We build robot cells that load machine tools, and we need a pneumatic two-jaw parallel gripper for rough castings.
We call off 1,500 a year, and our own fitters service them at customers' sites.

1. Grip from outside with 1,470 N, both jaws added, at 6 bar, measured at the jaw faces. The heaviest casting is 5.4 kg, held by friction at a coefficient of 0.1 with a factor of two.
2. If the air fails, keep at least a quarter of that force without outside energy.
3. Nominal travel is 13 mm a jaw, both moving together, in about 0.1 s.
4. Each jaw withstands a static pull of 2,800 N straight out of the gripper.
5. Filtered air comes at 4 to 6.5 bar. The jaws must open fully at 4 bar.
6. Stay within 170 x 66 x 105 mm (length, width, height) at both ends of travel, and within 2.1 kg.
7. The base takes M8 screws on 82 x 45 mm, with 12 H7 sleeve seats at two diagonal holes. The same four holes pass M6 screws from the jaw side. Two M8 screws, 82 mm apart and 33 mm below the finger faces, hold it by its broad side.
8. Each jaw takes a finger on two M6 threads 24 mm apart, with 10 H7 seats. The inner holes are 60 mm apart when closed.
9. Provide two G1/8 ports on one broad side, and M5 ports in the base for hose-free supply.
10. Accept our 4 mm magnetic switches, or 8 mm inductive switches of 1.5 mm range with adjustable switching points.
11. It works in dry, dusty workshops for ten million cycles. Seals are changed with hex keys.
12. Aim for a price of €650. The maker is a precision machining shop with €25,000 for special tooling on the whole product. One fitter assembles by hand, without a press.

The designer's answer:

**Keeping hold without air**

The air-loss demand shapes the drive, so I start there. A wedge between the jaws turns one piston stroke into two equal jaw strokes. If its slides were steep enough to lock by friction, no stored energy would be needed. With greased steel at a coefficient of 0.09, the slope must stay under 0.09, and 13 mm of jaw travel then takes 13 / 0.09 = 144 mm of piston stroke. The height limit is 105 mm. The wedge therefore can't lock, and springs must do the holding.

I set the slides at 40° to the rod. The piston then moves 15.5 mm for 15.5 x tan 40° = 13.0 mm at each jaw. At 45° the ideal grip falls by a sixth. At 30° the stroke grows by 7 mm, once in the cylinder and once in the depth that the wedge needs among the jaws, and 93 mm of height becomes 107.

Six springs stand between the cylinder roof and the piston. Each has 19 active coils of 1.7 mm wire, 13.1 mm across. The rate is 81,500 x 1.7⁴ / (8 x 11.4³ x 19) = 3.0 N/mm. From 85 mm free they are fitted at 58.5 mm closed and 43 mm open, so six give 480 N closed and 760 N open. Stronger springs would hold more, but at 4 bar the opening side has only 0.4 x 2,355 = 942 N. That leaves 180 N for friction at full opening, and I don't want less. The wire's stress swings between about 570 and 910 MPa every cycle, so I have the springs shot-peened and preset.

**An oval cylinder in a narrow body**

A round bore is easier to make and seal. At the full 66 mm of width, with 7.5 mm walls to hold the switch slots, it could be 51 mm across. With air and springs together it would give about 11% less grip than I need. Length is less scarce than width, so I stretch the bore to an oval of 62 x 45 mm, or 2,355 mm², in a body 60 mm wide. The switch slots still leave 3.25 mm of wall.

The 16 mm rod takes 201 mm² from the closing side. At 6 bar the air closes with 0.6 x 2,154 = 1,292 N. With the springs that is 1,772 N, or 1,772 / (2 x tan 40°) = 1,056 N a jaw without friction. Wedge and guide friction at 0.09 leave about 800 N. Seal friction and any tilting of the jaws cost more, so I rate 735 N a jaw: 540 from air and 195 from the springs.

The air reaches the cylinder through 3 mm drillings. At 155 mm/s of piston speed it moves through them at 2,355 x 155 / 7.07 = 52 m/s, which is moderate. Port A feeds the back of the piston and opens; port B feeds the rod side and closes. Both drillings run on to M5 ports in the base, plugged until someone wants hose-free supply. Low pads on the piston's two faces form the stops and leave 0.5 mm for air to spread.

**Ribs instead of rails**

Recirculating carriages would run more easily, but they are bought parts that need ground seats and seals against dust. At €650 I would rather let each jaw slide directly in the housing. The jaws are case-hardened 16MnCr5 and the housing is hard-anodised 7075-T6. The rod likewise runs in the housing without a bush.

One rib a side would carry the load at three times the pressure, and wear faster. Three a side fit the same 23.3 mm deep channel. The 2,800 N pull spreads over six ribs, 61.5 mm long and bearing over 4.2 mm: 1.8 MPa on average. It acts 10.75 mm from the jaw's middle, which doubles the peak to 3.7 MPa. The ribs stay fully inside the housing when open, since the jaws end 75 mm from centre and the housing at 75.5.

The wedge has a T-shaped hook on each side, so it both pulls and pushes. Pulling from fully open is its worst case. The springs push hardest there, and the slot's entry and the hook's lead-in leave 5.2 mm of height engaged, or 6.8 mm along the slide. At 6.5 bar the piston is driven with 1,400 + 760 = 2,160 N, so each hook presses its jaw with 1,080 / (sin 40° + 0.09 x cos 40°) = 1,520 N over 2 x 3.6 x 6.8 = 49 mm², or 31 MPa. Hardened, greased steel takes that pressure. Bending and fatigue in the slot's lips and 1.85 mm cheeks aren't shown, and must be worked out before release.

**What 1,500 a year allows**

A die for the housing would eat the tooling money, and 7075 is no casting alloy. Both housings are milled from bar. The channel is open at both ends, so its grooves can be broached straight through. The piston is milled from the same alloy, which keeps the moving mass down. Jaws and wedge are milled soft, hardened and then ground, so I leave 1.3 mm between rib roots and a relief at the rod's root for the wheel to run out. The stainless cover plate is laser-cut. Only the switch bracket, at 3,000 a year, gets a mould.

Seals, screws and magnet are standard. Four-lobed rings seal piston and rod; O-rings seal the joint between the housings, its two air passages and the piston screw.

**Switches**

A magnet in the piston passes under two slots that take the 4 mm switches. They run out at the base, and the cables leave there. A small stop in one slot keeps a switch's place. For the inductive type, a bracket under each shoulder grips the barrel, and a shoulder in the housing sets its face 1 mm from a steel cam in the jaw. A screw shifts the cam from the jaw's end. I set one cam for closed and the other for open. A plastic plug fills each bore until a switch comes. The gripper itself has no cables.

**Getting the wedge in, and the springs out**

The jaws slide in from the channel's ends, each with its cam already fitted. Each T-slot starts in an upright mouth near the jaw's inner end. With the jaws 17.5 mm out from closed, the wedge drops into both mouths, and pushing it on draws them together. The cover plate closes the top.

The piston comes from below with its springs in deep pockets. They need 26.5 mm of compression, and there is no press. An M8 screw runs 30.5 mm into the rod, so it has caught by 4 mm when the springs touch the roof, and it pulls the piston home. In service the same screw lets the springs out fully. Two sleeves and four M6 screws locate and hold the spring housing. A hex key reaches every seal.

**Against the brief**

- Grip, 1,470 N: 735 N a jaw by calculation at the closed end, where the springs are weakest. To be tested.
- 5.4 kg by friction: air alone gives 1,080 x 0.1 = 108 N against a weight of 53 N. To be tested with the grip.
- A quarter without air: 390 N, or 27%. To be tested, since seal friction eats into a small margin. At a coefficient of 0.1 that holds barely 4 kg, or 2 kg with the factor of two, so heavier castings need fingers that also support them. I have yet to ask the buyer whether his will.
- Travel: met, 13.0 mm nominal; play in the slides takes about 0.08 mm on reversal. The 0.1 s is to be tested.
- 2,800 N pull: met, with 3.7 MPa on the ribs and about 70 MPa in each M6 finger screw. With both jaws pulled and 1,900 N from air and springs, the spring housing's four M6 screws see 7,500 / (4 x 20.1) = 93 MPa.
- Opening at 4 bar: 180 N to spare before friction. To be tested.
- Size: met, 151 x 60 x 93 mm of 170 x 66 x 105. Mass: not shown. The 1.85 kg is an estimate for this size, and the pieces' masses must be added up against the 2.1 kg allowed.
- Mounting, fingers and ports: met, with M8 on 82 x 45 mm, 6.6 mm clear for M6, side screws 33 mm below the finger faces, inner finger holes 60 mm apart, and G1/8 and M5 ports. Both kinds of switch fit; their switching points are to be tested.
- Ten million cycles in dust: to be tested, springs and open guide first. Hex-key service: met.
- Price and tooling: not costed. Plain slideways, the bushless rod and milling from bar serve them. Assembly without a press: met.

The weak spots are my own trades. The guide is open, so fine dust gets in. Before the life test I must choose between purge air, which has its M5 port, and end covers, which aren't in the model yet. Grip depends on grease: at a friction coefficient of 0.17 I expect about a quarter less. That would miss the grip with and without air, so a regreasing interval must be set. Long fingers tilt the jaws and cost grip, which must be measured before a finger length is promised. If only one finger meets the work, the rod takes the side force on 13.6 mm of plain bore, at least 1,470 / (16 x 13.6) = 7 MPa. The roof is only 1.9 mm thick above the spring seats. The rod's edge pressure and the roof's stress are still to be calculated.

design.py (build123d, millimetres) builds the pieces and their assembly, and ends with product, the parts list, where each made piece names the folder of its shop programs. Its other words: bodies: what moves as one, the first standing still; joins: how the copies of a body hold; joints: a tree, each at 0 in the pose drawn; stops: copies that meet at the end of a range; loops: pins that close a linkage; springs: their two ends; order: each copy with the way it comes from, and how far; show: about six seconds of the product at work; along: threaded on before the wire is fixed; yearly: how many are made in a year; spec: the ratings, loads, sizes and flows of such a product; aside: pushed off its place meanwhile; drives: what moves each axis; tools: tool points with their payload. Part 1 of 2:

FILE: design.py
"""Two-jaw pneumatic parallel gripper, size 125, long stroke, with springs that keep a quarter of the grip without air.

The pieces are drawn with X along the jaws' travel, Y toward the port face and Z toward the jaws.
A level (_Z) is measured from the housing's jaw face.
"""
from math import atan2, cos, hypot, pi, radians, sin, sqrt, tan

from build123d import *


# Housing
LENGTH, WIDTH, BLOCK_LENGTH, FEET_GAP = 151, 60, 100, 70
SHOULDER_Z, SEAM_Z, FOOT_Z, BASE_Z = -35.5, -55.5, -62, -92
BEVEL, END_BEVEL_ANGLE, FACE_BEVEL_ANGLE = 6, 25, 40
END_BEVEL_RUN = BEVEL / tan(radians(END_BEVEL_ANGLE))
FACE_BEVEL_RUN = BEVEL * tan(radians(FACE_BEVEL_ANGLE))
BEVEL_BLEND = 0.8
LEAD = 0.3  # chamfer at the mouths of holes
DRILL_POINT, JIG_POINT = 140, 118

# Threads: pitch and tap drill
G_EIGHTH = 9.728  # ISO 228 G1/8
THREADS = {2: (0.4, 1.6), 2.5: (0.45, 2.05), 3: (0.5, 2.5), 4: (0.7, 3.3), 5: (0.8, 4.2), 6: (1, 5), 8: (1.25, 6.8), G_EIGHTH: (0.907, 8.8)}

# Multi-tooth guide
CHANNEL_WIDTH, CHANNEL_Z = 21, -23.3
RIB_COUNT, RIB_PITCH, FIRST_RIB_Z, GROOVE_MOUTH = 3, 5.7, -8.4, 4.5
GROOVE_DEPTH, FLANK_ANGLE = 4.5, 15
RIB_LEVELS = [FIRST_RIB_Z - k * RIB_PITCH for k in range(RIB_COUNT)]
FLANK_PLAY, SIDE_PLAY, TIP_PLAY = 0.03, 0.15, 0.25  # before the anodising takes 0.012 of each
RIB_GAP = 1.3  # between the ribs' roots, where the grinding wheel runs out

# Wedge drive
PISTON_STROKE, WEDGE_ANGLE = 15.5, 40
JAW_STROKE = PISTON_STROKE * tan(radians(WEDGE_ANGLE))  # 13 a jaw
WEDGE_Z, WEDGE_HEIGHT, WEDGE_LENGTH, WEDGE_WIDTH, WEB_WIDTH = -17.2, 9, 49, 16.5, 7
CORE_FACE, PULL_FACE, PUSH_FACE = 3.5, 9, 14  # square to the slides, from the middle of the wedge's top
SLIDE_PLAY, WEDGE_ROOM = 0.03, 0.25  # on the working faces, and on the others
HOOK_R, RIB_LEAD = 0.5, 1  # at the hooks' roots, and on the ribs' inner ends
T_SLOT_R, HOOK_CHAMFER = 0.6, 0.5  # in the T-slots' corners, and on the hooks' edges that run there
HOOK_LEAD, HOOK_LEAD_ANGLE, TIP_LEAD = 1, 60, 0.5  # lead-ins at a hook's lower end: on its pulling face, and on its sides
MOUTH_X, MOUTH_Z, MOUTH_R, MOUTH_LEAD = 7.5, -4.5, 1.3, 0.4  # a T-slot's upright mouth, which takes its hook straight from above
ENTRY_SPREAD = WEDGE_LENGTH / 2 - MOUTH_X + TIP_LEAD  # a jaw stands so far out to take its hook
ENTRY_LIFT = ENTRY_SPREAD / tan(radians(WEDGE_ANGLE))
SLOT_WIDTH, NECK_WIDTH = WEDGE_WIDTH + 2 * WEDGE_ROOM, WEB_WIDTH + 2 * HOOK_R + WEDGE_ROOM
WELL_LENGTH, WELL_WIDTH, WELL_R, WELL_Z = 54, 19, 4.5, -26.6  # the wedge sinks into the channel floor
ROD_BORE, ROD_PLAY, ROD_LEAD = 16, 0.06, 0.5  # the anodising takes 0.025 of the play
RELIEF_R, RELIEF_DEPTH, RELIEF_LENGTH, RELIEF_ANGLE = 0.8, 0.3, 2.5, 15  # DIN 509 E at the rod's root, where the grinding wheel runs out
RELIEF_RAMP = RELIEF_DEPTH / tan(radians(RELIEF_ANGLE))
ROD_THREAD = (8, 34, 37)  # size, tapped depth, drilled depth: the screw runs in further than the springs are preloaded

# Cylinder
BORE_LENGTH, BORE_WIDTH, ROOF_Z = 62, 45, -32.5
BORE_CENTRE = (BORE_LENGTH - BORE_WIDTH) / 2
BORE_LEAD, SEAL_LEAD_ANGLE = 0.5, 30
BOSS_D, BOSS_HEIGHT, BOSS_LEAD = 21, 12, 1  # it makes the rod's guide one diameter long
ROD_CORD, ROD_GROOVE_D, ROD_GROOVE_WIDTH, ROD_SEAL_Z = 1.78, 19, 2.2, -41.6  # AS568-016 X-ring

# Spring housing
TONGUE_LENGTH = 69
SEAM_GAP = 0.1  # +-0.04: only the feet bear, and the tongue's O-rings bridge this gap
TONGUE_Z = SEAM_Z - SEAM_GAP
CUP_STEP, CUP_FLOOR_Z, CUP_SLIT_Z = 0.3, -89, -81.5
SEAM_CORD, SEAM_RING_OFFSET, SEAM_GROOVE_WIDTH, GLAND = 1.5, 1.5, 1.9, 1.15  # O-ring 57 x 1.5, squeezed to the gland's height
SEAM_GROOVE_DEPTH = GLAND - SEAM_GAP
CUP_SCREWS = [(x, y) for x in (-41, 41) for y in (-8, 8)]
CUP_SCREW_LENGTH, CUP_SCREW_HOLE, CUP_SCREW_BORE, CUP_THREAD = 30, 6.6, (11, 10), (6, 12, 14)

# Piston
PISTON_PLAY, SKIRT_PLAY, HEAD_HEIGHT = 0.1, 0.8, 6.6
RECESS_D, RECESS_DEPTH, ROD_SEAT_DEPTH = 23, BOSS_HEIGHT, 15
FACE_PAD_WIDTH, FACE_PAD_LENGTH, FACE_PAD_HEIGHT = 8, 40, 0.5  # the open stop
BACK_PAD_X, BACK_PAD_HEIGHT = 25, 0.5  # the closed stop, at both ends of the oval
PISTON_Z = ROOF_Z - FACE_PAD_HEIGHT - PISTON_STROKE
PISTON_HEIGHT = PISTON_Z - CUP_FLOOR_Z
ROD_END_Z = PISTON_Z - RECESS_DEPTH - ROD_SEAT_DEPTH
WEDGE_OVERALL = WEDGE_Z - ROD_END_Z
PISTON_CORD, PISTON_GROOVE_ROOT, PISTON_GROOVE_WIDTH, PISTON_SEAL_DEPTH = 2.62, 2.25, 3.2, 3.5  # AS568-136 X-ring
PISTON_SCREW_LENGTH, PISTON_SCREW_HOLE, PISTON_SCREW_BORE = 35, 8.4, (14, 9)
SCREW_RING, SCREW_RING_SEAT = (9, 1.5), (12.5, GLAND)
MAGNET_D, MAGNET_HEIGHT, MAGNET_POCKET, MAGNET_DEPTH = 6, 3, (6.1, 3.2), 11.5

# Grip springs: together 480 N closed and 760 N open, at 570 and 910 MPa in the shot-peened wire
SPRING_D, SPRING_WIRE, SPRING_COILS, SPRING_FREE = 13.1, 1.7, 19, 85
SPRING_POCKET_D, SPRING_POCKET_DEPTH = 13.5, 38.5  # the piston's pockets guide them
SPRING_SEAT_D, SPRING_SEAT_DEPTH = 16, 4  # the roof's seats take a free tip that stands 1.4 off
SPRING_CIRCLE_R, SPRING_SPREAD = 12.6, 70  # about each end of the oval
SPRINGS = [(side * (BORE_CENTRE + SPRING_CIRCLE_R * cos(radians(a))), SPRING_CIRCLE_R * sin(radians(a)))
           for side in (-1, 1) for a in (-SPRING_SPREAD, 0, SPRING_SPREAD)]
SEAT_REACH = (BOSS_D + SPRING_SEAT_D) / 2 + 0.1  # the inner seats lie just clear of the boss, whose chamfer leads their springs in
SPRING_SEATS = [tuple(v * max(1, SEAT_REACH / hypot(*place)) for v in place) for place in SPRINGS]
SPRING_TOP_Z, SPRING_FOOT_Z = ROOF_Z + SPRING_SEAT_DEPTH, PISTON_Z - SPRING_POCKET_DEPTH
SPRING_FITTED = SPRING_TOP_Z - SPRING_FOOT_Z

# Air: port A, at -X, opens; port B closes
PORT_X, PORT_Z, PURGE_Z = 31.5, -47.2, -9
PORT_THREAD, PURGE_THREAD, PURGE_HOLE = (G_EIGHTH, 8, 12), (5, 6.5, 8), 2.5  # depths
AIRWAY_X, AIRWAY_Y, AIRWAY_D, AIRWAY_END_Z = 30, 19.5, 3, -31.7
AIRWAYS = [(-AIRWAY_X, AIRWAY_Y), (AIRWAY_X, AIRWAY_Y)]
SLIT_D, SLIT_WIDTH, SLIT_OFFSET = 18, 2, 19.7  # joins an airway to the cylinder
SLIT_BEARING = atan2(AIRWAY_Y, AIRWAY_X - BORE_CENTRE)
SLIT_X, SLIT_Y = BORE_CENTRE + SLIT_OFFSET * cos(SLIT_BEARING), SLIT_OFFSET * sin(SLIT_BEARING)
AIRWAY_RING, AIRWAY_RING_SEAT = (3, 1.5), (6.3, SEAM_GROOVE_DEPTH)
DIRECT_THREAD = (5, 7, 8.5)  # hose-free ports in the base
PLUG_LENGTH, PLUG_SUNK = 5, 0.2

# Mounting
MOUNT_X, MOUNT_Y, MOUNT_BORE = 41, 22.5, (11, 20)  # ISO 4762 M6 from the jaw side
MOUNTS = [(x, y) for x in (-MOUNT_X, MOUNT_X) for y in (-MOUNT_Y, MOUNT_Y)]
MOUNT_THREAD, MOUNT_TAPPED = 8, 17  # M8 from the base
MOUNT_HOLE = THREADS[MOUNT_THREAD][1]
SLEEVES = [(-MOUNT_X, -MOUNT_Y), (MOUNT_X, MOUNT_Y)]
SLEEVE_SEAT, SLEEVE_PLAY, SLEEVE_BORE, SLEEVE_LENGTH = (9, 3), 0.02, 6.6, 5.8  # 9 H7 seats in the seam
BASE_SEAT = (12, 3)  # 12 H7 seats for the adapter plate's centring sleeves
SIDE_Z, SIDE_BORE = -32, (14, 18)  # ISO 4762 M8 from the port face
SIDE_HOLE, SIDE_SEAT = 8.4, (12, 2.5)
END_HOLE_Y, END_HOLE_Z, END_THREAD = 18, -26, (4, 8, 10)  # M4 in both ends, for dust covers and sensor kits

# Cover plate and type plate
PLATE_LENGTH, PLATE_WIDTH, PLATE_R, PLATE_THICKNESS, PLATE_Z, PLATE_GAP = 43.5, 42.5, 4.5, 2, -1.2, 0.2
PLATE_SCREWS = [(x * (PLATE_LENGTH / 2 - PLATE_R), y * (PLATE_WIDTH / 2 - PLATE_R)) for x in (-1, 1) for y in (-1, 1)]
PLATE_HOLE, PLATE_SINK, PLATE_SCREW_HEAD, PLATE_SCREW_RIM = 3.4, 6.3, 6, 0.15  # DIN 7991 M3
PLATE_SCREW_LENGTH, PLATE_SCREW_SOCKET, PLATE_THREAD = 6, (2, 1.8), (3, 4.8, 5.6)
LABEL_LENGTH, LABEL_WIDTH, LABEL_X, LABEL_Z = 44, 11, -32, -14
LABEL_RECESS, LABEL_THICKNESS, LABEL_GAP = 0.4, 0.3, 0.15

# Base jaw, closed
JAW_INNER, PAD_INNER, JAW_OUTER, PAD_Z, PAD_CHAMFER = 0.5, 22.2, 62, 1, 0.4
JAW_WIDTH, JAW_TOP_Z, JAW_BOTTOM_Z = CHANNEL_WIDTH - 2 * SIDE_PLAY, PLATE_Z - TIP_PLAY, CHANNEL_Z + TIP_PLAY
RIB_TIP = CHANNEL_WIDTH / 2 + GROOVE_DEPTH - TIP_PLAY
FINGER_X, FINGER_PITCH, FINGER_SEAT = 30, 24, (10, 4)  # 10 H7 seats for the fingers' centring sleeves
FINGER_HOLES = [(FINGER_X, 0), (FINGER_X + FINGER_PITCH, 0)]
FINGER_THREAD = (6, 12, 13.5)

# Seats for flush M8 inductive switches of 1.5 mm range: the barrel's rim stops on a shoulder round the window
SENSOR_X, SENSOR_Z, SENSOR_D, SENSOR_HOLE, SENSOR_WINDOW = 55, -23.8, 8, 8.4, 7

# Switch cams: only a cam's target comes within range; its nut and the jaw's ledge pass 4 mm from the switch, and the spindle 5 mm
CAM_Z, TARGET_GAP, CAM_ROOM = -17.5, 1, 0.3
CAM_WIDTH, CAM_HEIGHT, CAM_LENGTH = 10, 8, 7
TARGET_LENGTH, TARGET_HEIGHT, NUT_LENGTH, NUT_WIDTH, NUT_HEIGHT = 4.5, 2, 4, 5, 5
NUT_Y = (NUT_WIDTH - CAM_WIDTH) / 2
TARGET_DROP = CAM_Z - SENSOR_Z - TARGET_GAP
CAM_OVERRUN = 0.5  # a target's leading edge crosses its switch's axis so far before the end of the stroke
CAM_OPEN_X = SENSOR_X + CAM_OVERRUN - JAW_STROKE - CAM_LENGTH
CAM_CLOSED_X = SENSOR_X - CAM_OVERRUN + TARGET_LENGTH - CAM_LENGTH
CAM_SCREW, CAM_SCREW_HOLE, SPINDLE_Y, SPINDLE_LENGTH = 2.5, 2.9, -2.75, 25
LOCK_Y, LOCK_SCREW_LENGTH, LOCK_THREAD = 2.75, 6, (2, 4, 5)  # in the ledge beside the nut's channel
RETAINER_LENGTH, RETAINER_WIDTH, RETAINER_HEIGHT, RETAINER_R = 4.5, 15, 6, 1.5
RETAINER_HOLE, RETAINER_BORE = 2.6, (4.7, 2.5)  # each takes the lock screw, or the spindle's head and its key
HEEL_WIDTH, TOE_ROOM = 2.5, 0.7
RETAINER_X = JAW_OUTER - RETAINER_LENGTH
RETAINER_POCKET = (RETAINER_WIDTH + CAM_ROOM, RETAINER_HEIGHT + CAM_ROOM, RETAINER_R + CAM_ROOM / 2)
CAM_SLOT_X, CAM_SLOT_R = 34, 1.3
CAM_SLOT_WIDTH, CAM_SLOT_DEPTH = CAM_WIDTH + CAM_ROOM, CAM_Z + RETAINER_POCKET[1] / 2 - JAW_BOTTOM_Z
NUT_SLOT_WIDTH, LEDGE_DEPTH = NUT_WIDTH + CAM_ROOM, CAM_Z - TARGET_DROP + CAM_HEIGHT - NUT_HEIGHT - JAW_BOTTOM_Z
SPINDLE_TIP_D, SPINDLE_SEAT_D, SPINDLE_NECK = 2, 2.7, 1  # the spindle's tip bears in a drilled cone
SPINDLE_SEAT_DEPTH = CAM_SLOT_X + SPINDLE_LENGTH - RETAINER_X - (SPINDLE_SEAT_D - SPINDLE_TIP_D) / 2 / tan(radians(JIG_POINT / 2))

# C-slots for 4 mm magnetic switches, and their stop
SLOT_X, SLOT_MOUTH, SLOT_END_Z, SLOT_D, SLOT_Y = 3.1, 3.3, -13.3, 4.2, 27.85
SLOT_MOUTH_DEPTH, SLOT_DRILLED = 3.3, 41  # the round part ends in a drill's point
STOP_Z, STOP_LENGTH, STOP_D, STOP_NECK, STOP_TOP = -28, 7.6, 4, 3.1, 1.95
STOP_ROOT_R = 1.3  # at the neck's root
STOP_ROOT_X = STOP_NECK / 2 + STOP_ROOT_R
STOP_SHOULDER = sqrt((STOP_D / 2 + STOP_ROOT_R) ** 2 - STOP_ROOT_X ** 2) - sqrt(STOP_ROOT_R ** 2 - (STOP_ROOT_X - SLOT_MOUTH / 2) ** 2)
STOP_Y = SLOT_Y + sqrt(SLOT_D ** 2 - SLOT_MOUTH ** 2) / 2 - STOP_SHOULDER  # its screw lifts its shoulders against the slot's lips
STOP_SCREW, STOP_SCREW_LENGTH, STOP_SCREW_OFFSET = 2, 4, 0.5

# Brackets for the inductive switches, and the plugs that they hold until a switch is fitted
BRACKET_Z = -43
BRACKET_LENGTH, BRACKET_WIDTH, BRACKET_CORNER, BRACKET_BORE, BRACKET_ARCH = 25, 12, 2.5, 8.1, 7.5
BRACKET_FOOT, BRACKET_SLIT, BRACKET_TOP = 4.2, 1.5, 10
BRACKET_AXIS = SENSOR_X - BLOCK_LENGTH / 2
BRACKET_SCREW_Y, BRACKET_HOLE, BRACKET_SCREW_LENGTH, BRACKET_THREAD = 8.5, 3.4, 16, (3, 7.5, 8.5)
SENSOR_PLUG_LENGTH = 31  # it stands 6 out of the bracket, to be gripped
DRAFT = 1

# Standard screws: ISO 4762 head and key; ISO 4026 key
CAP_HEADS = {2: (3.8, 1.5), 2.5: (4.5, 2), 3: (5.5, 2.5), 6: (10, 5), 8: (13, 6)}
SET_KEYS = {2: 0.9, 5: 2.5}

HANGING = (Align.CENTER, Align.CENTER, Align.MAX)
STANDING = (Align.CENTER, Align.CENTER, Align.MIN)


def facing(normal, points):
    """Places on a face that looks along the normal."""
    return [Plane(origin=point, z_dir=normal).location for point in points]


def from_top(z, points):
    return facing((0, 0, 1), [(x, y, z) for x, y in points])


def from_base(z, points):
    return facing((0, 0, -1), [(x, y, z) for x, y in points])


def from_port_face(points):
    return facing((0, 1, 0), [(x, WIDTH / 2, z) for x, z in points])


def point_length(d, angle=DRILL_POINT):
    return d / 2 / tan(radians(angle / 2))


def cut_round(places, profile):
    """Cuts a round hole of (radius, depth) points at each place."""
    with BuildPart(mode=Mode.PRIVATE) as cutter:
        with BuildSketch(Plane.XZ):
            Polygon((0, 0), *[(r, -depth) for r, depth in profile], align=None)
        revolve(axis=Axis.Z)
    with Locations(*places):
        add(cutter.part, mode=Mode.SUBTRACT)


def mouth(d, lead):
    return [(d / 2 + lead, 0), (d / 2, lead)] if lead else [(d / 2, 0)]


def counterbore(places, d, depth, lead=LEAD):
    cut_round(places, [*mouth(d, lead), (d / 2, depth), (0, depth)])


def drilled(places, d, depth, lead=0, point=DRILL_POINT):
    cut_round(places, [*mouth(d, lead), (d / 2, depth), (0, depth + point_length(d, point))])


def tapped(places, d, thread_depth, depth, lead=0):
    core = THREADS[d][1]
    cut_round(places, [*mouth(d, lead), (d / 2, thread_depth), (core / 2, thread_depth), (core / 2, depth), (0, depth + point_length(core))])


def oval(z, offset=0):
    """The cylinder's outline at a level, grown by the offset."""
    with BuildSketch(Plane.XY.offset(z), mode=Mode.PRIVATE) as outline:
        SlotOverall(BORE_LENGTH + 2 * offset, BORE_WIDTH + 2 * offset)
    return outline.sketch


def rib_half(y, play=0):
    """Half the height of a guide groove at y, or of a rib with that play on its flanks."""
    return GROOVE_MOUTH / 2 - (y - CHANNEL_WIDTH / 2) * tan(radians(FLANK_ANGLE)) - play / cos(radians(FLANK_ANGLE))


# A flank from root to tip: y, and the height above the tooth's middle
GROOVE_FLANK = [(y, rib_half(y)) for y in (CHANNEL_WIDTH / 2, CHANNEL_WIDTH / 2 + GROOVE_DEPTH)]
RIB_ROOT_HALF = (RIB_PITCH - RIB_GAP) / 2
RUNOUT_Y = (rib_half(0, FLANK_PLAY) - RIB_ROOT_HALF) / tan(radians(FLANK_ANGLE))
RIB_FLANK = [(JAW_WIDTH / 2, RIB_ROOT_HALF), *[(y, rib_half(y, FLANK_PLAY)) for y in (RUNOUT_Y, RIB_TIP)]]


def guide_outline(flank, top, bottom):
    """The (y, z) corners of the channel or of a jaw, with three teeth a side."""
    root = flank[0][0]
    side = [(root, top)]
    for z in RIB_LEVELS:
        side += [(y, z + half) for y, half in flank] + [(y, z - half) for y, half in reversed(flank)]
    side.append((root, bottom))
    return [(-y, z) for y, z in side] + side[::-1]


def slide_x(face, z):
    """Where a slanted face of the wedge lies at a level, measured from the wedge's top."""
    return face / cos(radians(WEDGE_ANGLE)) - z * tan(radians(WEDGE_ANGLE))


def slide_plane(z, side=1, x=0, angle=WEDGE_ANGLE):
    """The section square to a slide: x runs outward across the slanted faces."""
    a = radians(angle)
    return Plane(origin=(side * x, 0, z), x_dir=(side * cos(a), 0, sin(a)), z_dir=(side * sin(a), 0, -cos(a)))


def hook_flare(side):
    """The section square to a hook's lead-in, where that leaves the pulling face."""
    z = HOOK_LEAD - WEDGE_HEIGHT
    return slide_plane(z, side, slide_x(PULL_FACE, z), HOOK_LEAD_ANGLE)


def make_housing():
    with BuildPart() as housing:
        # T-shaped body with two feet
        with BuildSketch(Plane.XZ):
            half = [(FEET_GAP / 2, SEAM_Z), (FEET_GAP / 2, FOOT_Z), (BLOCK_LENGTH / 2, FOOT_Z),
                    (BLOCK_LENGTH / 2, SHOULDER_Z), (LENGTH / 2, SHOULDER_Z), (LENGTH / 2, 0)]
            Polygon(*half, *[(-x, z) for x, z in reversed(half)], align=None)
        extrude(amount=WIDTH / 2, both=True)
        # Bevels on the shoulders' ends and along the jaw face
        with BuildSketch():
            Polygon((LENGTH / 2, WIDTH / 2 - BEVEL), (LENGTH / 2, WIDTH / 2), (LENGTH / 2 - END_BEVEL_RUN, WIDTH / 2), align=None)
            mirror(about=Plane.XZ)
            mirror(about=Plane.YZ)
        extrude(amount=-SHOULDER_Z, dir=(0, 0, -1), mode=Mode.SUBTRACT)
        with BuildSketch(Plane.YZ):
            Polygon((WIDTH / 2, -FACE_BEVEL_RUN), (WIDTH / 2, 0), (WIDTH / 2 - BEVEL, 0), align=None)
            mirror(about=Plane.YZ)
        extrude(amount=LENGTH / 2, both=True, mode=Mode.SUBTRACT)
        ridges = housing.edges().filter_by(Axis.X).filter_by_position(Axis.Z, -BEVEL, -LEAD)
        fillet(ridges, BEVEL_BLEND)
        # Guide channel, wedge well and the cover plate's seat
        with BuildSketch(Plane.YZ):
            Polygon(*guide_outline(GROOVE_FLANK, 0, CHANNEL_Z), align=None)
        extrude(amount=LENGTH / 2, both=True, mode=Mode.SUBTRACT)
        with BuildSketch():
            RectangleRounded(WELL_LENGTH, WELL_WIDTH, WELL_R)
        extrude(amount=WELL_Z, mode=Mode.SUBTRACT)
        with BuildSketch():
            RectangleRounded(PLATE_LENGTH + 2 * PLATE_GAP, PLATE_WIDTH + 2 * PLATE_GAP, PLATE_R + PLATE_GAP)
        extrude(amount=PLATE_Z, mode=Mode.SUBTRACT)
        tapped(from_top(PLATE_Z, PLATE_SCREWS), *PLATE_THREAD)
        # Oval cylinder with its lead-in, rod guide and spring seats
        extrude(oval(SEAM_Z), amount=ROOF_Z - SEAM_Z, mode=Mode.SUBTRACT)
        extrude(oval(SEAM_Z, BORE_LEAD), amount=2 * BORE_LEAD / tan(radians(SEAL_LEAD_ANGLE)), taper=SEAL_LEAD_ANGLE, mode=Mode.SUBTRACT)
        with Locations((0, 0, ROOF_Z)):
            Cylinder(BOSS_D / 2, BOSS_HEIGHT, align=HANGING)
        chamfer(housing.edges(Select.LAST).sort_by(Axis.Z)[0], BOSS_LEAD)
        counterbore(from_top(WELL_Z, [(0, 0)]), ROD_BORE, WELL_Z - ROOF_Z + BOSS_HEIGHT)
        with Locations((0, 0, ROD_SEAL_Z)):
            Cylinder(ROD_GROOVE_D / 2, ROD_GROOVE_WIDTH, mode=Mode.SUBTRACT)
        counterbore(from_base(ROOF_Z, SPRING_SEATS), SPRING_SEAT_D, SPRING_SEAT_DEPTH, lead=0)
        # Air ports, airways, the slit from B to the rod side, and the purge port
        tapped(from_port_face([(-PORT_X, PORT_Z), (PORT_X, PORT_Z)]), *PORT_THREAD, lead=LEAD / 2)
        drilled(from_base(SEAM_Z, AIRWAYS[:1]), AIRWAY_D, PORT_Z - SEAM_Z)
        drilled(from_base(SEAM_Z, AIRWAYS[1:]), AIRWAY_D, AIRWAY_END_Z - SEAM_Z)
        with Locations((SLIT_X, SLIT_Y, ROOF_Z)):
            Cylinder(SLIT_D / 2, SLIT_WIDTH, align=HANGING, mode=Mode.SUBTRACT)
        tapped(from_port_face([(0, PURGE_Z)]), *PURGE_THREAD, lead=LEAD)
        drilled(from_port_face([(0, PURGE_Z)]), PURGE_HOLE, (WIDTH - CHANNEL_WIDTH) / 2)
        # Mounting holes from the jaw face, and through the side
        counterbore(from_top(0, MOUNTS), *MOUNT_BORE)
        drilled(from_top(0, MOUNTS), MOUNT_HOLE, -FOOT_Z)
        side_holes = [(-MOUNT_X, SIDE_Z), (MOUNT_X, SIDE_Z)]
        counterbore(from_port_face(side_holes), *SIDE_BORE)
        drilled(from_port_face(side_holes), SIDE_HOLE, WIDTH)
        counterbore(facing((0, -1, 0), [(x, -WIDTH / 2, z) for x, z in side_holes]), *SIDE_SEAT)
        # The spring housing's sleeves and screws
        counterbore(from_base(FOOT_Z, SLEEVES), *SLEEVE_SEAT)
        tapped(from_base(FOOT_Z, CUP_SCREWS), *CUP_THREAD, lead=LEAD)
        # Sensor slots, the switches' seats, and threads for brackets and accessories
        drilled(from_base(SEAM_Z, [(-SLOT_X, SLOT_Y), (SLOT_X, SLOT_Y)]), SLOT_D, SLOT_DRILLED)
        with BuildSketch(Plane.XZ.offset(-WIDTH / 2)):
            with Locations((-SLOT_X, SEAM_Z), (SLOT_X, SEAM_Z)):
                SlotCenterToCenter(2 * (SLOT_END_Z - SEAM_Z), SLOT_MOUTH, rotation=90)
        extrude(amount=SLOT_MOUTH_DEPTH, mode=Mode.SUBTRACT)
        switches = from_base(SHOULDER_Z, [(-SENSOR_X, 0), (SENSOR_X, 0)])
        counterbore(switches, SENSOR_HOLE, SENSOR_Z - SHOULDER_Z)
        drilled(switches, SENSOR_WINDOW, CHANNEL_Z - SHOULDER_Z)
        for side in (-1, 1):
            tapped(facing((side, 0, 0), [(side * BLOCK_LENGTH / 2, y, BRACKET_Z) for y in (-BRACKET_SCREW_Y, BRACKET_SCREW_Y)]), *BRACKET_THREAD)
            tapped(facing((side, 0, 0), [(side * LENGTH / 2, y, END_HOLE_Z) for y in (-END_HOLE_Y, END_HOLE_Y)]), *END_THREAD, lead=LEAD)
        # The type plate's recess
        with BuildSketch(Plane.XZ.offset(-WIDTH / 2)):
            with Locations((LABEL_X, LABEL_Z)):
                SlotOverall(LABEL_LENGTH + 2 * LABEL_GAP, LABEL_WIDTH + 2 * LABEL_GAP)
        extrude(amount=LABEL_RECESS, mode=Mode.SUBTRACT)
    return housing.part


def make_spring_housing():
    """Its base lies at z = 0."""
    shoulder, top, floor = FOOT_Z - BASE_Z, TONGUE_Z - BASE_Z, CUP_FLOOR_Z - BASE_Z
    with BuildPart() as cup:
        # Block, with a tongue that goes between the housing's feet
        Box(BLOCK_LENGTH, WIDTH, shoulder, align=STANDING)
        Box(TONGUE_LENGTH, WIDTH, top, align=STANDING)
        # The room for the piston's skirt, and the seal groove round it
        extrude(oval(floor, -CUP_STEP), amount=top - floor, mode=Mode.SUBTRACT)
        with BuildSketch(Plane.XY.offset(top)):
            add(oval(0, SEAM_RING_OFFSET + SEAM_GROOVE_WIDTH / 2))
            add(oval(0, SEAM_RING_OFFSET - SEAM_GROOVE_WIDTH / 2), mode=Mode.SUBTRACT)
        extrude(amount=-SEAM_GROOVE_DEPTH, mode=Mode.SUBTRACT)
        # Airways to the hose-free ports, and the slit from A to the piston's back
        drilled(from_top(top, AIRWAYS), AIRWAY_D, top)
        counterbore(from_top(top, AIRWAYS), *AIRWAY_RING_SEAT, lead=0)
        tapped(from_base(0, AIRWAYS), *DIRECT_THREAD, lead=LEAD)
        with Locations((-SLIT_X, SLIT_Y, CUP_SLIT_Z - BASE_Z)):
            Cylinder(SLIT_D / 2, SLIT_WIDTH, align=STANDING, mode=Mode.SUBTRACT)
        # Its own screws, the mounting threads, and sleeve seats in both faces
        drilled(from_base(0, CUP_SCREWS), CUP_SCREW_HOLE, shoulder)
        counterbore(from_base(0, CUP_SCREWS), *CUP_SCREW_BORE)
        tapped(from_base(0, MOUNTS), MOUNT_THREAD, MOUNT_TAPPED, shoulder, lead=LEAD)
        counterbore(from_base(0, SLEEVES), *BASE_SEAT)
        counterbore(from_top(shoulder, SLEEVES), *SLEEVE_SEAT)
        # Sensor slots
        with BuildSketch():
            with Locations((-SLOT_X, SLOT_Y), (SLOT_X, SLOT_Y)):
                Circle(SLOT_D / 2)
                Rectangle(SLOT_MOUTH, SLOT_D, align=(Align.CENTER, Align.MIN))
        extrude(amount=top, mode=Mode.SUBTRACT)
    return cup.part


def make_base_jaw():
    """The right jaw, as it lies when closed."""
    with BuildPart() as jaw:
        # Ribbed bar, stepped down to pass under the cover plate
        with BuildSketch(Plane.YZ.offset(JAW_INNER)):
            Polygon(*guide_outline(RIB_FLANK, PAD_Z, JAW_BOTTOM_Z), align=None)
        extrude(amount=JAW_OUTER - JAW_INNER)
        with Locations((0, 0, JAW_TOP_Z)):
            Box(2 * PAD_INNER, CHANNEL_WIDTH, PAD_Z - JAW_TOP_Z, align=STANDING, mode=Mode.SUBTRACT)
        chamfer(jaw.faces().sort_by(Axis.Z)[-1].edges(), PAD_CHAMFER)
        with Locations((JAW_INNER, -RIB_TIP), (JAW_INNER, RIB_TIP)):
            Box(RIB_LEAD * sqrt(2), RIB_LEAD * sqrt(2), -CHANNEL_Z, rotation=(0, 0, 45), align=HANGING, mode=Mode.SUBTRACT)
        # Slanted T-slot between two cheeks
        with BuildSketch(slide_plane(WEDGE_Z)):
            for start, end, width in ((-PUSH_FACE, CORE_FACE + WEDGE_ROOM, SLOT_WIDTH), (CORE_FACE, PULL_FACE, NECK_WIDTH)):
                with Locations(((start + end) / 2, 0)):
                    Rectangle(end - start, width)
            with Locations(((PULL_FACE + PUSH_FACE) / 2, 0)):
                RectangleRounded(PUSH_FACE - PULL_FACE + 2 * SLIDE_PLAY, SLOT_WIDTH, T_SLOT_R)
        extrude(amount=WEDGE_LENGTH, both=True, mode=Mode.SUBTRACT)
        # Its mouth, with a chamfered rim
        with BuildSketch(Plane.XY.offset(JAW_TOP_Z)):
            RectangleRounded(2 * MOUTH_X, SLOT_WIDTH, MOUTH_R)
        extrude(amount=MOUTH_Z - JAW_TOP_Z, mode=Mode.SUBTRACT)
        with BuildSketch(Plane.XY.offset(JAW_TOP_Z)):
            RectangleRounded(2 * (MOUTH_X + MOUTH_LEAD), SLOT_WIDTH + 2 * MOUTH_LEAD, MOUTH_R + MOUTH_LEAD)
        extrude(amount=-2 * MOUTH_LEAD, taper=45, mode=Mode.SUBTRACT)
        # Finger seats and threads
        tapped(from_top(PAD_Z, FINGER_HOLES), *FINGER_THREAD)
        counterbore(from_top(PAD_Z, FINGER_HOLES), *FINGER_SEAT)
        # The switch cam's slot, wide for the target and deep for the nut, and the spindle's seat
        for y, width, depth in ((0, CAM_SLOT_WIDTH, LEDGE_DEPTH), (NUT_Y, NUT_SLOT_WIDTH, CAM_SLOT_DEPTH)):
            with BuildSketch(Plane.XY.offset(JAW_BOTTOM_Z)):
                with Locations((JAW_OUTER, y)):
                    RectangleRounded(2 * (JAW_OUTER - CAM_SLOT_X), width, CAM_SLOT_R)
            extrude(amount=depth, mode=Mode.SUBTRACT)
        drilled(facing((1, 0, 0), [(CAM_SLOT_X + LEAD, SPINDLE_Y, CAM_Z)]), SPINDLE_SEAT_D, SPINDLE_SEAT_DEPTH + LEAD, point=JIG_POINT)
        # The retainer's pocket with the lock screw's thread and a lead-in: its floor carries the heel, and lies clear of the rest
        with BuildSketch(Plane.YZ.offset(RETAINER_X)):
            with Locations((0, CAM_Z)):
                RectangleRounded(*RETAINER_POCKET)
        extrude(amount=RETAINER_LENGTH, mode=Mode.SUBTRACT)
        with BuildSketch(Plane.YZ.offset(RETAINER_X)):
            with Locations((-HEEL_WIDTH / 2, CAM_Z)):
                RectangleRounded(RETAINER_POCKET[0] - HEEL_WIDTH, *RETAINER_POCKET[1:])
        extrude(amount=-TOE_ROOM, mode=Mode.SUBTRACT)
        tapped(facing((1, 0, 0), [(RETAINER_X - TOE_ROOM, LOCK_Y, CAM_Z)]), *LOCK_THREAD)
        with BuildSketch(Plane.YZ.offset(JAW_OUTER)):
            with Locations((0, CAM_Z)):
                RectangleRounded(*RETAINER_POCKET)
            offset(amount=LEAD)
        extrude(amount=-2 * LEAD, taper=45, mode=Mode.SUBTRACT)
    return jaw.part


def make_wedge_hook():
    """Its top lies at z = 0."""
    with BuildPart() as wedge:
        # Head with two slanted sides and blunt tips
        with BuildSketch(Plane.XZ):
            top, bottom = slide_x(PUSH_FACE, 0), slide_x(PUSH_FACE, -WEDGE_HEIGHT)
            Polygon((-bottom, -WEDGE_HEIGHT), (bottom, -WEDGE_HEIGHT), (top, 0), (-top, 0), align=None)
            Rectangle(WEDGE_LENGTH, 2 * WEDGE_HEIGHT, mode=Mode.INTERSECT)
        extrude(amount=WEDGE_WIDTH / 2, both=True)
        with GridLocations(WEDGE_LENGTH, WEDGE_WIDTH, 2, 2):
            Box(TIP_LEAD * sqrt(2), TIP_LEAD * sqrt(2), WEDGE_HEIGHT, rotation=(0, 0, 45), align=HANGING, mode=Mode.SUBTRACT)
        # Four grooves leave a T-shaped hook with chamfered edges on each side, and flare at its lower end
        for side in (-1, 1):
            with BuildSketch(slide_plane(0, side)):
                with Locations(((CORE_FACE + PULL_FACE) / 2, 0)), GridLocations(0, WEB_WIDTH + WEDGE_WIDTH, 1, 2):
                    RectangleRounded(PULL_FACE - CORE_FACE, WEDGE_WIDTH, HOOK_R)
                with Locations((PULL_FACE, 0), (PUSH_FACE, 0)), GridLocations(0, WEDGE_WIDTH, 1, 2):
                    RegularPolygon(HOOK_CHAMFER, 4)
            extrude(amount=WEDGE_LENGTH, both=True, mode=Mode.SUBTRACT)
            with BuildSketch(hook_flare(side)):
                with Locations((-HOOK_LEAD, 0)), GridLocations(0, WEB_WIDTH + WEDGE_WIDTH, 1, 2):
                    RectangleRounded(2 * HOOK_LEAD, WEDGE_WIDTH, HOOK_R)
            extrude(amount=4 * HOOK_LEAD, both=True, mode=Mode.SUBTRACT)
        # Rod, with a lead-in for its seal and a rounded relief at its root, which runs out on the head's sides
        with BuildSketch(Plane.XZ):
            r, lead = (ROD_BORE - ROD_PLAY) / 2, ROD_LEAD / tan(radians(SEAL_LEAD_ANGLE))
            neck, land = r - RELIEF_DEPTH, -WEDGE_HEIGHT - RELIEF_LENGTH
            with BuildLine():
                side = Polyline((neck + RELIEF_R, -WEDGE_HEIGHT), (0, -WEDGE_HEIGHT), (0, -WEDGE_OVERALL), (r - ROD_LEAD, -WEDGE_OVERALL),
                                (r, lead - WEDGE_OVERALL), (r, land), (neck, land + RELIEF_RAMP), (neck, -WEDGE_HEIGHT - RELIEF_R))
                RadiusArc(side @ 1, side @ 0, RELIEF_R)
            make_face()
        revolve(axis=Axis.Z)
        Box(WEDGE_LENGTH, WEDGE_WIDTH, WEDGE_OVERALL, align=HANGING, mode=Mode.INTERSECT)
        tapped(from_base(-WEDGE_OVERALL, [(0, 0)]), *ROD_THREAD, lead=LEAD)
    return wedge.part


def make_piston():
    """Its rod-side face lies at z = 0."""
    centre = [(0, 0)]
    with BuildPart() as piston:
        # Head with the seal groove, and skirt
        extrude(oval(0, -PISTON_PLAY), amount=-HEAD_HEIGHT)
        chamfer(piston.faces().sort_by(Axis.Z)[-1].edges(), LEAD)
        with BuildSketch(Plane.XY.offset(-PISTON_SEAL_DEPTH)):
            add(oval(0))
            add(oval(0, -PISTON_GROOVE_ROOT), mode=Mode.SUBTRACT)
        extrude(amount=PISTON_GROOVE_WIDTH / 2, both=True, mode=Mode.SUBTRACT)
        extrude(oval(-HEAD_HEIGHT, -SKIRT_PLAY), amount=HEAD_HEIGHT - PISTON_HEIGHT)
        # Stop pads, which let the air reach both faces at the ends of the stroke
        Box(FACE_PAD_WIDTH, FACE_PAD_LENGTH, FACE_PAD_HEIGHT, align=STANDING)
        with Locations((0, 0, -PISTON_HEIGHT)):
            Box(2 * BACK_PAD_X, BORE_WIDTH, BACK_PAD_HEIGHT, align=STANDING, mode=Mode.SUBTRACT)
        # Recess for the roof boss, the rod's seat, and the screw with its O-ring
        counterbore(from_top(FACE_PAD_HEIGHT, centre), RECESS_D, FACE_PAD_HEIGHT + RECESS_DEPTH, lead=0)
        counterbore(from_top(-RECESS_DEPTH, centre), ROD_BORE, ROD_SEAT_DEPTH)
        counterbore(from_top(-RECESS_DEPTH - ROD_SEAT_DEPTH, centre), *SCREW_RING_SEAT, lead=0)
        drilled(from_top(0, centre), PISTON_SCREW_HOLE, PISTON_HEIGHT)
        counterbore(from_base(-PISTON_HEIGHT, centre), *PISTON_SCREW_BORE)
        # Pockets for springs and magnet
        counterbore(from_top(0, SPRINGS), SPRING_POCKET_D, SPRING_POCKET_DEPTH)
        counterbore(facing((0, 1, 0), [(0, BORE_WIDTH / 2 - SKIRT_PLAY, -MAGNET_DEPTH)]), *MAGNET_POCKET)
    return piston.part


def make_cover_plate():
    with BuildPart() as plate:
        with BuildSketch():
            RectangleRounded(PLATE_LENGTH, PLATE_WIDTH, PLATE_R)
        extrude(amount=PLATE_THICKNESS)
        with Locations(*from_top(PLATE_THICKNESS, PLATE_SCREWS)):
            CounterSinkHole(PLATE_HOLE / 2, PLATE_SINK / 2, counter_sink_angle=90)
    return plate.part


def make_type_plate():
    with BuildPart() as label:
        with BuildSketch():
            SlotOverall(LABEL_LENGTH, LABEL_WIDTH)
        extrude(amount=LABEL_THICKNESS)
    return label.part


def make_grip_spring():
    with BuildPart() as spring:
        with BuildSketch():
            Circle(SPRING_D / 2)
            Circle(SPRING_D / 2 - SPRING_WIRE, mode=Mode.SUBTRACT)
        extrude(amount=SPRING_FITTED)
    return spring.part


def make_centring_sleeve():
    with BuildPart() as sleeve:
        Cylinder((SLEEVE_SEAT[0] - SLEEVE_PLAY) / 2, SLEEVE_LENGTH)
        chamfer(sleeve.edges().filter_by(GeomType.CIRCLE), LEAD)
        Hole(SLEEVE_BORE / 2)
    return sleeve.part


def make_switch_cam():
    """A nut on the spindle, with a target that reaches outward under the retainer."""
    with BuildPart() as cam:
        with BuildSketch(Plane.YZ):
            with Locations((CAM_HEIGHT - TARGET_DROP, 0)):
                Rectangle(NUT_HEIGHT, NUT_LENGTH, align=(Align.MAX, Align.MIN))
            with Locations((-TARGET_DROP, CAM_LENGTH - TARGET_LENGTH)):
                Rectangle(TARGET_HEIGHT, TARGET_LENGTH, align=Align.MIN)
                Rectangle(CAM_HEIGHT, NUT_LENGTH + TARGET_LENGTH - CAM_LENGTH, align=Align.MIN)
        extrude(amount=CAM_WIDTH / 2, both=True)
        # Above the target, only the nut's width remains
        with Locations((NUT_Y + NUT_WIDTH / 2, TARGET_HEIGHT - TARGET_DROP)):
            Box(CAM_WIDTH, CAM_HEIGHT, CAM_LENGTH, align=Align.MIN, mode=Mode.SUBTRACT)
        # The spindle's thread, relieved for the plain neck under its head
        drilled(from_top(NUT_LENGTH, [(SPINDLE_Y, 0)]), CAM_SCREW, NUT_LENGTH)
        drilled(from_top(NUT_LENGTH, [(SPINDLE_Y, 0)]), CAM_SCREW_HOLE, SPINDLE_NECK)
    return cam.part


def make_spindle_retainer():
    """A strap clamp: its heel stands on the jaw and its toe on the spindle's head, which a key reaches through it."""
    with BuildPart() as retainer:
        with BuildSketch():
            RectangleRounded(RETAINER_WIDTH, RETAINER_HEIGHT, RETAINER_R)
            with Locations((SPINDLE_Y, 0), (LOCK_Y, 0)):
                Circle(RETAINER_HOLE / 2, mode=Mode.SUBTRACT)
        extrude(amount=RETAINER_LENGTH)
        counterbore(from_base(0, [(SPINDLE_Y, 0)]), *RETAINER_BORE, lead=0)
        counterbore(from_top(RETAINER_LENGTH, [(LOCK_Y, 0)]), *RETAINER_BORE, lead=0)
    return retainer.part


def bracket_slit():
    """The section of the switch's seat and of the slit beside it."""
    with BuildSketch(Plane.XZ, mode=Mode.PRIVATE) as slit:
        with Locations((0, BRACKET_AXIS)):
            Circle(BRACKET_BORE / 2)
        with Locations((0, BRACKET_FOOT)):
            Rectangle(BRACKET_LENGTH / 2, BRACKET_SLIT, align=Align.MIN)
    return slit.sketch


def bracket_blank():
    """The bracket's outside: a block with an arch over the seat, with draft."""
    with BuildPart(mode=Mode.PRIVATE) as blank:
        with BuildSketch(Plane.XZ):
            Rectangle(BRACKET_LENGTH, BRACKET_TOP, align=(Align.CENTER, Align.MIN))
            with Locations((0, BRACKET_AXIS)):
                Circle(BRACKET_ARCH)
        extrude(amount=BRACKET_WIDTH, both=True)
        with BuildSketch():
            RectangleRounded(BRACKET_LENGTH, BRACKET_WIDTH, BRACKET_CORNER)
        extrude(amount=BRACKET_LENGTH, taper=DRAFT, mode=Mode.INTERSECT)
    return blank.part


def make_sensor_bracket():
    """A slit clamp; its foot lies at z = 0."""
    with BuildPart() as bracket:
        add(bracket_blank())
        extrude(bracket_slit(), amount=BRACKET_WIDTH, both=True, mode=Mode.SUBTRACT)
        drilled(from_base(0, [(-BRACKET_SCREW_Y, 0), (BRACKET_SCREW_Y, 0)]), BRACKET_HOLE, BRACKET_TOP)
    return bracket.part


def make_sensor_plug():
    """It keeps chips out of the guide while the bore has no switch."""
    with BuildPart() as plug:
        Cylinder(SENSOR_D / 2, SENSOR_PLUG_LENGTH, align=STANDING)
        chamfer(plug.edges().sort_by(Axis.Z)[-1], LEAD)
    return plug.part


def make_slot_stop():
    """It lies along Y, with its neck up."""
    with BuildPart() as stop:
        with BuildSketch(Plane.XZ) as section:
            Circle(STOP_D / 2)
            Rectangle(STOP_NECK, STOP_D, align=(Align.CENTER, Align.MIN))
            fillet(section.vertices().group_by(Axis.Y)[-2], STOP_ROOT_R)
        extrude(amount=STOP_LENGTH / 2, both=True)
        split(bisect_by=Plane.XY.offset(STOP_TOP), keep=Keep.BOTTOM)
        drilled(from_top(STOP_TOP, [(0, STOP_SCREW_OFFSET)]), STOP_SCREW, STOP_D)
    return stop.part


def cord_section(plane, cord, lobed):
    """A seal's free section: round, or with four lobes."""
    with BuildSketch(plane, mode=Mode.PRIVATE) as section:
        if lobed:
            Rectangle(0.75 * cord, 0.75 * cord)
            with GridLocations(0.6 * cord, 0.6 * cord, 2, 2):
                Circle(0.2 * cord)
        else:
            Circle(cord / 2)
    return section.sketch


def round_ring(bore, cord, lobed=False):
    with BuildPart() as ring:
        revolve(cord_section(Plane.XZ.shift_origin(((bore + cord) / 2, 0, 0)), cord, lobed), axis=Axis.Z)
    return ring.part


def oval_ring(offset, cord, lobed=False):
    """A round seal as it lies in an oval groove."""
    with BuildPart() as ring:
        path = oval(0, offset).face().outer_wire()
        sweep(cord_section(Plane(origin=path @ 0, x_dir=(0, 0, 1), z_dir=path % 0), cord, lobed), path=path)
    return ring.part


def make_piston_seal():
    return oval_ring(-PISTON_GROOVE_ROOT / 2, PISTON_CORD, lobed=True)


def make_rod_seal():
    return round_ring((ROD_GROOVE_D + ROD_BORE - ROD_PLAY) / 2 - ROD_CORD, ROD_CORD, lobed=True)


def make_housing_o_ring():
    return oval_ring(SEAM_RING_OFFSET, SEAM_CORD)


def make_airway_o_ring():
    return round_ring(*AIRWAY_RING)


def make_piston_o_ring():
    return round_ring(*SCREW_RING)


def make_magnet():
    with BuildPart() as magnet:
        Cylinder(MAGNET_D / 2, MAGNET_HEIGHT, align=STANDING)
    return magnet.part


def hex_socket(z, key, depth):
    with BuildSketch(Plane.XY.offset(z), mode=Mode.PRIVATE) as socket:
        RegularPolygon(key / 2, 6, major_radius=False)
    extrude(socket.sketch, amount=-depth, mode=Mode.SUBTRACT)


def make_cap_screw(d, length):
    head, key = CAP_HEADS[d]
    with BuildPart() as screw:
        Cylinder(d / 2, length, align=HANGING)
        Cylinder(head / 2, d, align=STANDING)
        rims = screw.edges().filter_by(GeomType.CIRCLE).sort_by(Axis.Z)
        chamfer([rims[0], rims[-1]], d / 10)
        hex_socket(d, key, 0.55 * d)
    return screw.part


def make_set_screw(d, length):
    with BuildPart() as screw:
        Cylinder(d / 2, length, align=HANGING)
        chamfer(screw.edges().filter_by(GeomType.CIRCLE).sort_by(Axis.Z)[0], 0.12 * d)
        hex_socket(0, SET_KEYS[d], 0.4 * length)
    return screw.part


def make_plate_screw():
    r, head = PLATE_THREAD[0] / 2, PLATE_SCREW_HEAD / 2
    with BuildPart() as screw:
        with BuildSketch(Plane.XZ):
            Polygon((0, 0), (0, -PLATE_SCREW_LENGTH), (r - LEAD, -PLATE_SCREW_LENGTH), (r, LEAD - PLATE_SCREW_LENGTH),
                    (r, r - head - PLATE_SCREW_RIM), (head, -PLATE_SCREW_RIM), (head, 0), align=None)
        revolve(axis=Axis.Z)
        hex_socket(0, *PLATE_SCREW_SOCKET)
    return screw.part


LYING = Location((0, 0, WIDTH / 2), (90, 0, 0))
RIGHT, LEFT = LYING, LYING * Rot(0, 0, 180)
TO_BASE, TO_PORTS, TO_END = Rot(180, 0, 0), Rot(-90, 0, 0), Plane.YZ.location


def at(x, y, z, side=RIGHT):
    return side * Location((x, y, z))


def spot(x, y, z, side=RIGHT):
    return [round(v, 3) for v in at(x, y, z, side).position]

if __name__ == "__main__":
    jaw, cam, retainer, bracket = make_base_jaw(), make_switch_cam(), make_spindle_retainer(), make_sensor_bracket()
    spring, sleeve, airway_ring, plate_screw = make_grip_spring(), make_centring_sleeve(), make_airway_o_ring(), make_plate_screw()
    housing_screw, piston_screw = make_cap_screw(CUP_THREAD[0], CUP_SCREW_LENGTH), make_cap_screw(ROD_THREAD[0], PISTON_SCREW_LENGTH)
    spindle, lock_screw = make_cap_screw(CAM_SCREW, SPINDLE_LENGTH), make_cap_screw(LOCK_THREAD[0], LOCK_SCREW_LENGTH)
    bracket_screw, sensor_plug = make_cap_screw(BRACKET_THREAD[0], BRACKET_SCREW_LENGTH), make_sensor_plug()
    plug, stop_screw = make_set_screw(PURGE_THREAD[0], PLUG_LENGTH), make_set_screw(STOP_SCREW, STOP_SCREW_LENGTH)
    sides = (RIGHT, LEFT)
    assembly = Compound(children=[
        at(0, 0, 0) * make_housing(),  # Housing-1
        at(0, 0, BASE_Z) * make_spring_housing(),  # Spring housing-1
        *[side * jaw for side in sides],  # Base jaw
        at(0, 0, WEDGE_Z) * make_wedge_hook(),  # Wedge hook-1
        at(0, 0, PISTON_Z) * make_piston(),  # Piston-1
        at(0, 0, CUP_FLOOR_Z + PISTON_SCREW_BORE[1]) * TO_BASE * piston_screw,  # Piston screw-1
        at(0, 0, PISTON_Z - PISTON_SEAL_DEPTH) * make_piston_seal(),  # Piston seal-1
        at(0, 0, ROD_END_Z - SCREW_RING_SEAT[1] / 2) * make_piston_o_ring(),  # Piston O-ring-1
        at(0, BORE_WIDTH / 2 - SKIRT_PLAY - MAGNET_POCKET[1], PISTON_Z - MAGNET_DEPTH) * TO_PORTS * make_magnet(),  # Magnet-1
        at(0, 0, ROD_SEAL_Z) * make_rod_seal(),  # Rod seal-1
        *[at(x, y, SPRING_FOOT_Z) * spring for x, y in SPRINGS],  # Grip spring
        at(0, 0, SEAM_Z - GLAND / 2) * make_housing_o_ring(),  # Housing O-ring-1
        *[at(x, y, SEAM_Z - GLAND / 2) * airway_ring for x, y in AIRWAYS],  # Airway O-ring
        *[at(x, y, FOOT_Z) * sleeve for x, y in SLEEVES],  # Centring sleeve
        *[at(x, y, BASE_Z + CUP_SCREW_BORE[1]) * TO_BASE * housing_screw for x, y in CUP_SCREWS],  # Housing screw
        *[at(x, y, BASE_Z + PLUG_SUNK) * TO_BASE * plug for x, y in AIRWAYS],  # Port plug
        at(0, WIDTH / 2 - PLUG_SUNK, PURGE_Z) * TO_PORTS * plug,  # Port plug-3
        at(0, 0, PLATE_Z) * make_cover_plate(),  # Cover plate-1
        *[at(x, y, PLATE_Z + PLATE_THICKNESS) * plate_screw for x, y in PLATE_SCREWS],  # Plate screw
        at(CAM_OPEN_X, 0, CAM_Z, RIGHT) * TO_END * cam,  # Switch cam-1
        at(CAM_CLOSED_X, 0, CAM_Z, LEFT) * TO_END * cam,  # Switch cam-2
        *[at(RETAINER_X, SPINDLE_Y, CAM_Z, side) * TO_END * spindle for side in sides],  # Cam spindle
        *[at(RETAINER_X, 0, CAM_Z, side) * TO_END * retainer for side in sides],  # Spindle retainer
        *[at(JAW_OUTER - RETAINER_BORE[1], LOCK_Y, CAM_Z, side) * TO_END * lock_screw for side in sides],  # Lock screw
        *[at(BLOCK_LENGTH / 2, 0, BRACKET_Z, side) * TO_END * bracket for side in sides],  # Sensor bracket
        *[at(SENSOR_X, 0, SENSOR_Z - SENSOR_PLUG_LENGTH, side) * sensor_plug for side in sides],  # Sensor plug
        *[at(BLOCK_LENGTH / 2 + BRACKET_TOP, y, BRACKET_Z, side) * TO_END * bracket_screw for side in sides for y in (-BRACKET_SCREW_Y, BRACKET_SCREW_Y)],  # Bracket screw
        at(-SLOT_X, STOP_Y, STOP_Z) * TO_PORTS * make_slot_stop(),  # Slot stop-1
        at(-SLOT_X, SLOT_Y - STOP_D / 2 + STOP_SCREW_LENGTH, STOP_Z - STOP_SCREW_OFFSET) * TO_PORTS * stop_screw,  # Stop screw-1
        at(LABEL_X, WIDTH / 2 - LABEL_RECESS, LABEL_Z) * TO_PORTS * make_type_plate(),  # Type plate-1
    ])


def copies(name, count):
    return [f"{name}-{k + 1}" for k in range(count)]


def jaw_copies(k):
    return [f"{name}-{k}" for name in ("Base jaw", "Switch cam", "Cam spindle", "Spindle retainer", "Lock screw")]


def jaw_steps(k, outward):
    """A jaw takes its switch cam before it goes into the housing."""
    return [{"group": f"cam {k}", "steps": [{"put": [f"Switch cam-{k}"]}, {"put": [f"Cam spindle-{k}"], "from": outward, "travel": 30}]},
            {"group": f"jaw {k}", "steps": [{"put": [f"Base jaw-{k}"]},
                                            {"put": [f"@cam {k}"], "from": outward, "travel": 30},
                                            {"put": [f"Spindle retainer-{k}"], "from": outward, "travel": 10},
                                            {"put": [f"Lock screw-{k}"], "from": outward, "travel": 15}]},
            {"put": [f"@jaw {k}"], "from": outward, "travel": 80}]


FRONT, BACK, ABOVE = [0, -1, 0], [0, 1, 0], [0, 0, 1]
NOMINAL_BAR, MOST_BAR = 6, 6.5
PISTON_FORCE, MOST_FORCE = (round(oval(0).area * bar / 10) for bar in (NOMINAL_BAR, MOST_BAR))
CLOSING_FORCE = round((oval(0).area - pi * ROD_BORE ** 2 / 4) * NOMINAL_BAR / 10)
ANODISED = "#a2a585 anodised aluminium"
NITRILE = {"material": "rubber NBR", "finish": "black rubber"}

# Supply: air at 4 to 6.5 bar from an outside 5/2 valve. There is no cable or board; switches are accessories.
product = {
    "name": "Two-jaw pneumatic parallel gripper, size 125, spring-closed",
    "yearly": 1500,
    "pieces": {
        "Housing": {"folder": "housing", "material": "aluminium 7075-T6", "finish": ANODISED},
        "Spring housing": {"folder": "spring_housing", "material": "aluminium 7075-T6", "finish": ANODISED},
        "Base jaw": {"folder": "base_jaw", "material": "case-hardening steel 16MnCr5", "finish": "blackened steel"},
        "Wedge hook": {"folder": "wedge_hook", "material": "case-hardening steel 16MnCr5", "finish": "steel"},
        "Piston": {"folder": "piston", "material": "aluminium 7075-T6", "finish": "anodised aluminium"},
        "Cover plate": {"folder": "cover_plate", "material": "stainless steel 304", "finish": "stainless steel"},
        "Type plate": {"folder": "type_plate", "material": "PET", "finish": "#4a5a8c plastic"},
        "Grip spring": {"folder": "grip_spring", "material": "spring steel", "finish": "steel"},
        "Centring sleeve": {"folder": "centring_sleeve", "material": "stainless steel 303", "finish": "stainless steel"},
        "Switch cam": {"folder": "switch_cam", "material": "free-cutting steel 11SMnPb30", "finish": "blackened steel"},
        "Spindle retainer": {"folder": "spindle_retainer", "material": "aluminium 7075-T6", "finish": "black anodised aluminium"},
        "Sensor plug": {"folder": "sensor_plug", "material": "acetal (POM)", "finish": "black plastic"},
        "Sensor bracket": {"folder": "sensor_bracket", "material": "PA6-GF30", "finish": "black plastic"},
        "Slot stop": {"folder": "slot_stop", "material": "aluminium 7075-T6", "finish": "black anodised aluminium"},
        "Piston seal": {"bought": "X-ring 50.47 x 2.62 NBR 70", "grams": 1.1, **NITRILE},
        "Rod seal": {"bought": "X-ring 15.6 x 1.78 NBR 70", "grams": 0.2, **NITRILE},
        "Housing O-ring": {"bought": "O-ring 57 x 1.5 NBR 70", "grams": 0.4, **NITRILE},
        "Airway O-ring": {"bought": "ORING 3x1.5", **NITRILE},
        "Piston O-ring": {"bought": "ORING 9x1.5", **NITRILE},
        "Magnet": {"bought": "MAGNET 6x3"},  # grade N35SH, for 90 deg C
        "Piston screw": {"bought": "ISO4762 M8x35"},  # threaded to the head; 20 N m
        "Housing screw": {"bought": "ISO4762 M6x30"},  # 10 N m
        "Cam spindle": {"bought": "socket cap screw M2.5 x 25 A2, fully threaded", "material": "stainless steel 304", "finish": "stainless steel", "grams": 1,
                        "threads": [{"male": True, "d": CAM_SCREW, "pitch": THREADS[CAM_SCREW][0], "from": [0, 0, -SPINDLE_NECK], "to": [0, 0, -SPINDLE_LENGTH]}]},
        "Lock screw": {"bought": "ISO4762 M2x6"},  # 0.3 N m
        "Bracket screw": {"bought": "ISO4762 M3x16"},  # 0.2 N m
        "Port plug": {"bought": "ISO4026 M5x5", "finish": "stainless steel"},
        "Stop screw": {"bought": "ISO4026 M2x4", "finish": "stainless steel"},  # 0.1 N m
        "Plate screw": {"bought": "countersunk socket screw DIN 7991 M3 x 6", "material": "stainless steel 304", "finish": "stainless steel", "grams": 0.4,
                        "threads": [{"male": True, "d": 3, "pitch": 0.5, "from": [0, 0, -1.7], "to": [0, 0, -PLATE_SCREW_LENGTH]}]},
    },
    "bodies": {
        "frame": ["Housing-1"],
        "piston": ["Piston-1", "Wedge hook-1", "Piston screw-1", "Piston seal-1", "Piston O-ring-1", "Magnet-1"],
        "right jaw": jaw_copies(1),
        "left jaw": jaw_copies(2),
    },
    "joins": [
        ["Magnet-1", "Piston-1", "glue"], ["Type plate-1", "Housing-1", "glue"],
        *[[f"Sensor plug-{k}", f"Sensor bracket-{k}", "clamp"] for k in (1, 2)],
        ["Port plug-1", "Spring housing-1", "glue"], ["Port plug-2", "Spring housing-1", "glue"], ["Port plug-3", "Housing-1", "glue"],
        ["Piston screw-1", "Wedge hook-1", "glue"], *[[name, "Housing-1", "glue"] for screw in ("Housing screw", "Plate screw", "Bracket screw") for name in copies(screw, 4)],
    ],
    "joints": [
        {"name": "piston", "type": "slide", "on": "frame", "moves": "piston", "at": spot(0, 0, ROD_SEAL_Z), "axis": FRONT, "range": [0, PISTON_STROKE]},
        {"name": "right jaw", "type": "slide", "on": "frame", "moves": "right jaw", "at": spot(FINGER_X, 0, RIB_LEVELS[1], RIGHT), "axis": [1, 0, 0], "range": [0, JAW_STROKE]},
        {"name": "left jaw", "type": "slide", "on": "frame", "moves": "left jaw", "at": spot(FINGER_X, 0, RIB_LEVELS[1], LEFT), "axis": [-1, 0, 0], "range": [0, JAW_STROKE]},
    ],
    # Each hook of the wedge slides on flat faces in its jaw's T-slot
    "loops": [{"type": "slot", "between": [body, "piston"], "at": spot(side * slide_x((PULL_FACE + PUSH_FACE) / 2, 0), 0, WEDGE_Z), "axis": ABOVE,
               "along": [side * sin(radians(WEDGE_ANGLE)), cos(radians(WEDGE_ANGLE)), 0]} for body, side in (("right jaw", 1), ("left jaw", -1))],
    "stops": [{"joint": "piston", "at": 0, "between": ["Piston-1", "Spring housing-1"]},
              {"joint": "piston", "at": PISTON_STROKE, "between": ["Piston-1", "Housing-1"]}],
    "springs": [{"copy": name, "from": ["piston", spot(x, y, SPRING_FOOT_Z)], "to": ["frame", spot(x, y, SPRING_TOP_Z)]}
                for name, (x, y) in zip(copies("Grip spring", len(SPRINGS)), SPRINGS)],
    # The forces are the air's on the piston's back; the rod side gives 8% less, and the springs add to it
    "drives": [{"joint": "piston", "by": ["Housing-1", "Piston-1"], "rated": PISTON_FORCE, "peak": MOST_FORCE, "speed": 155}],
    "tools": [{"on": "Base jaw-1", "at": spot(FINGER_X + FINGER_PITCH / 2, 0, PAD_Z), "payload_kg": 5.4}],
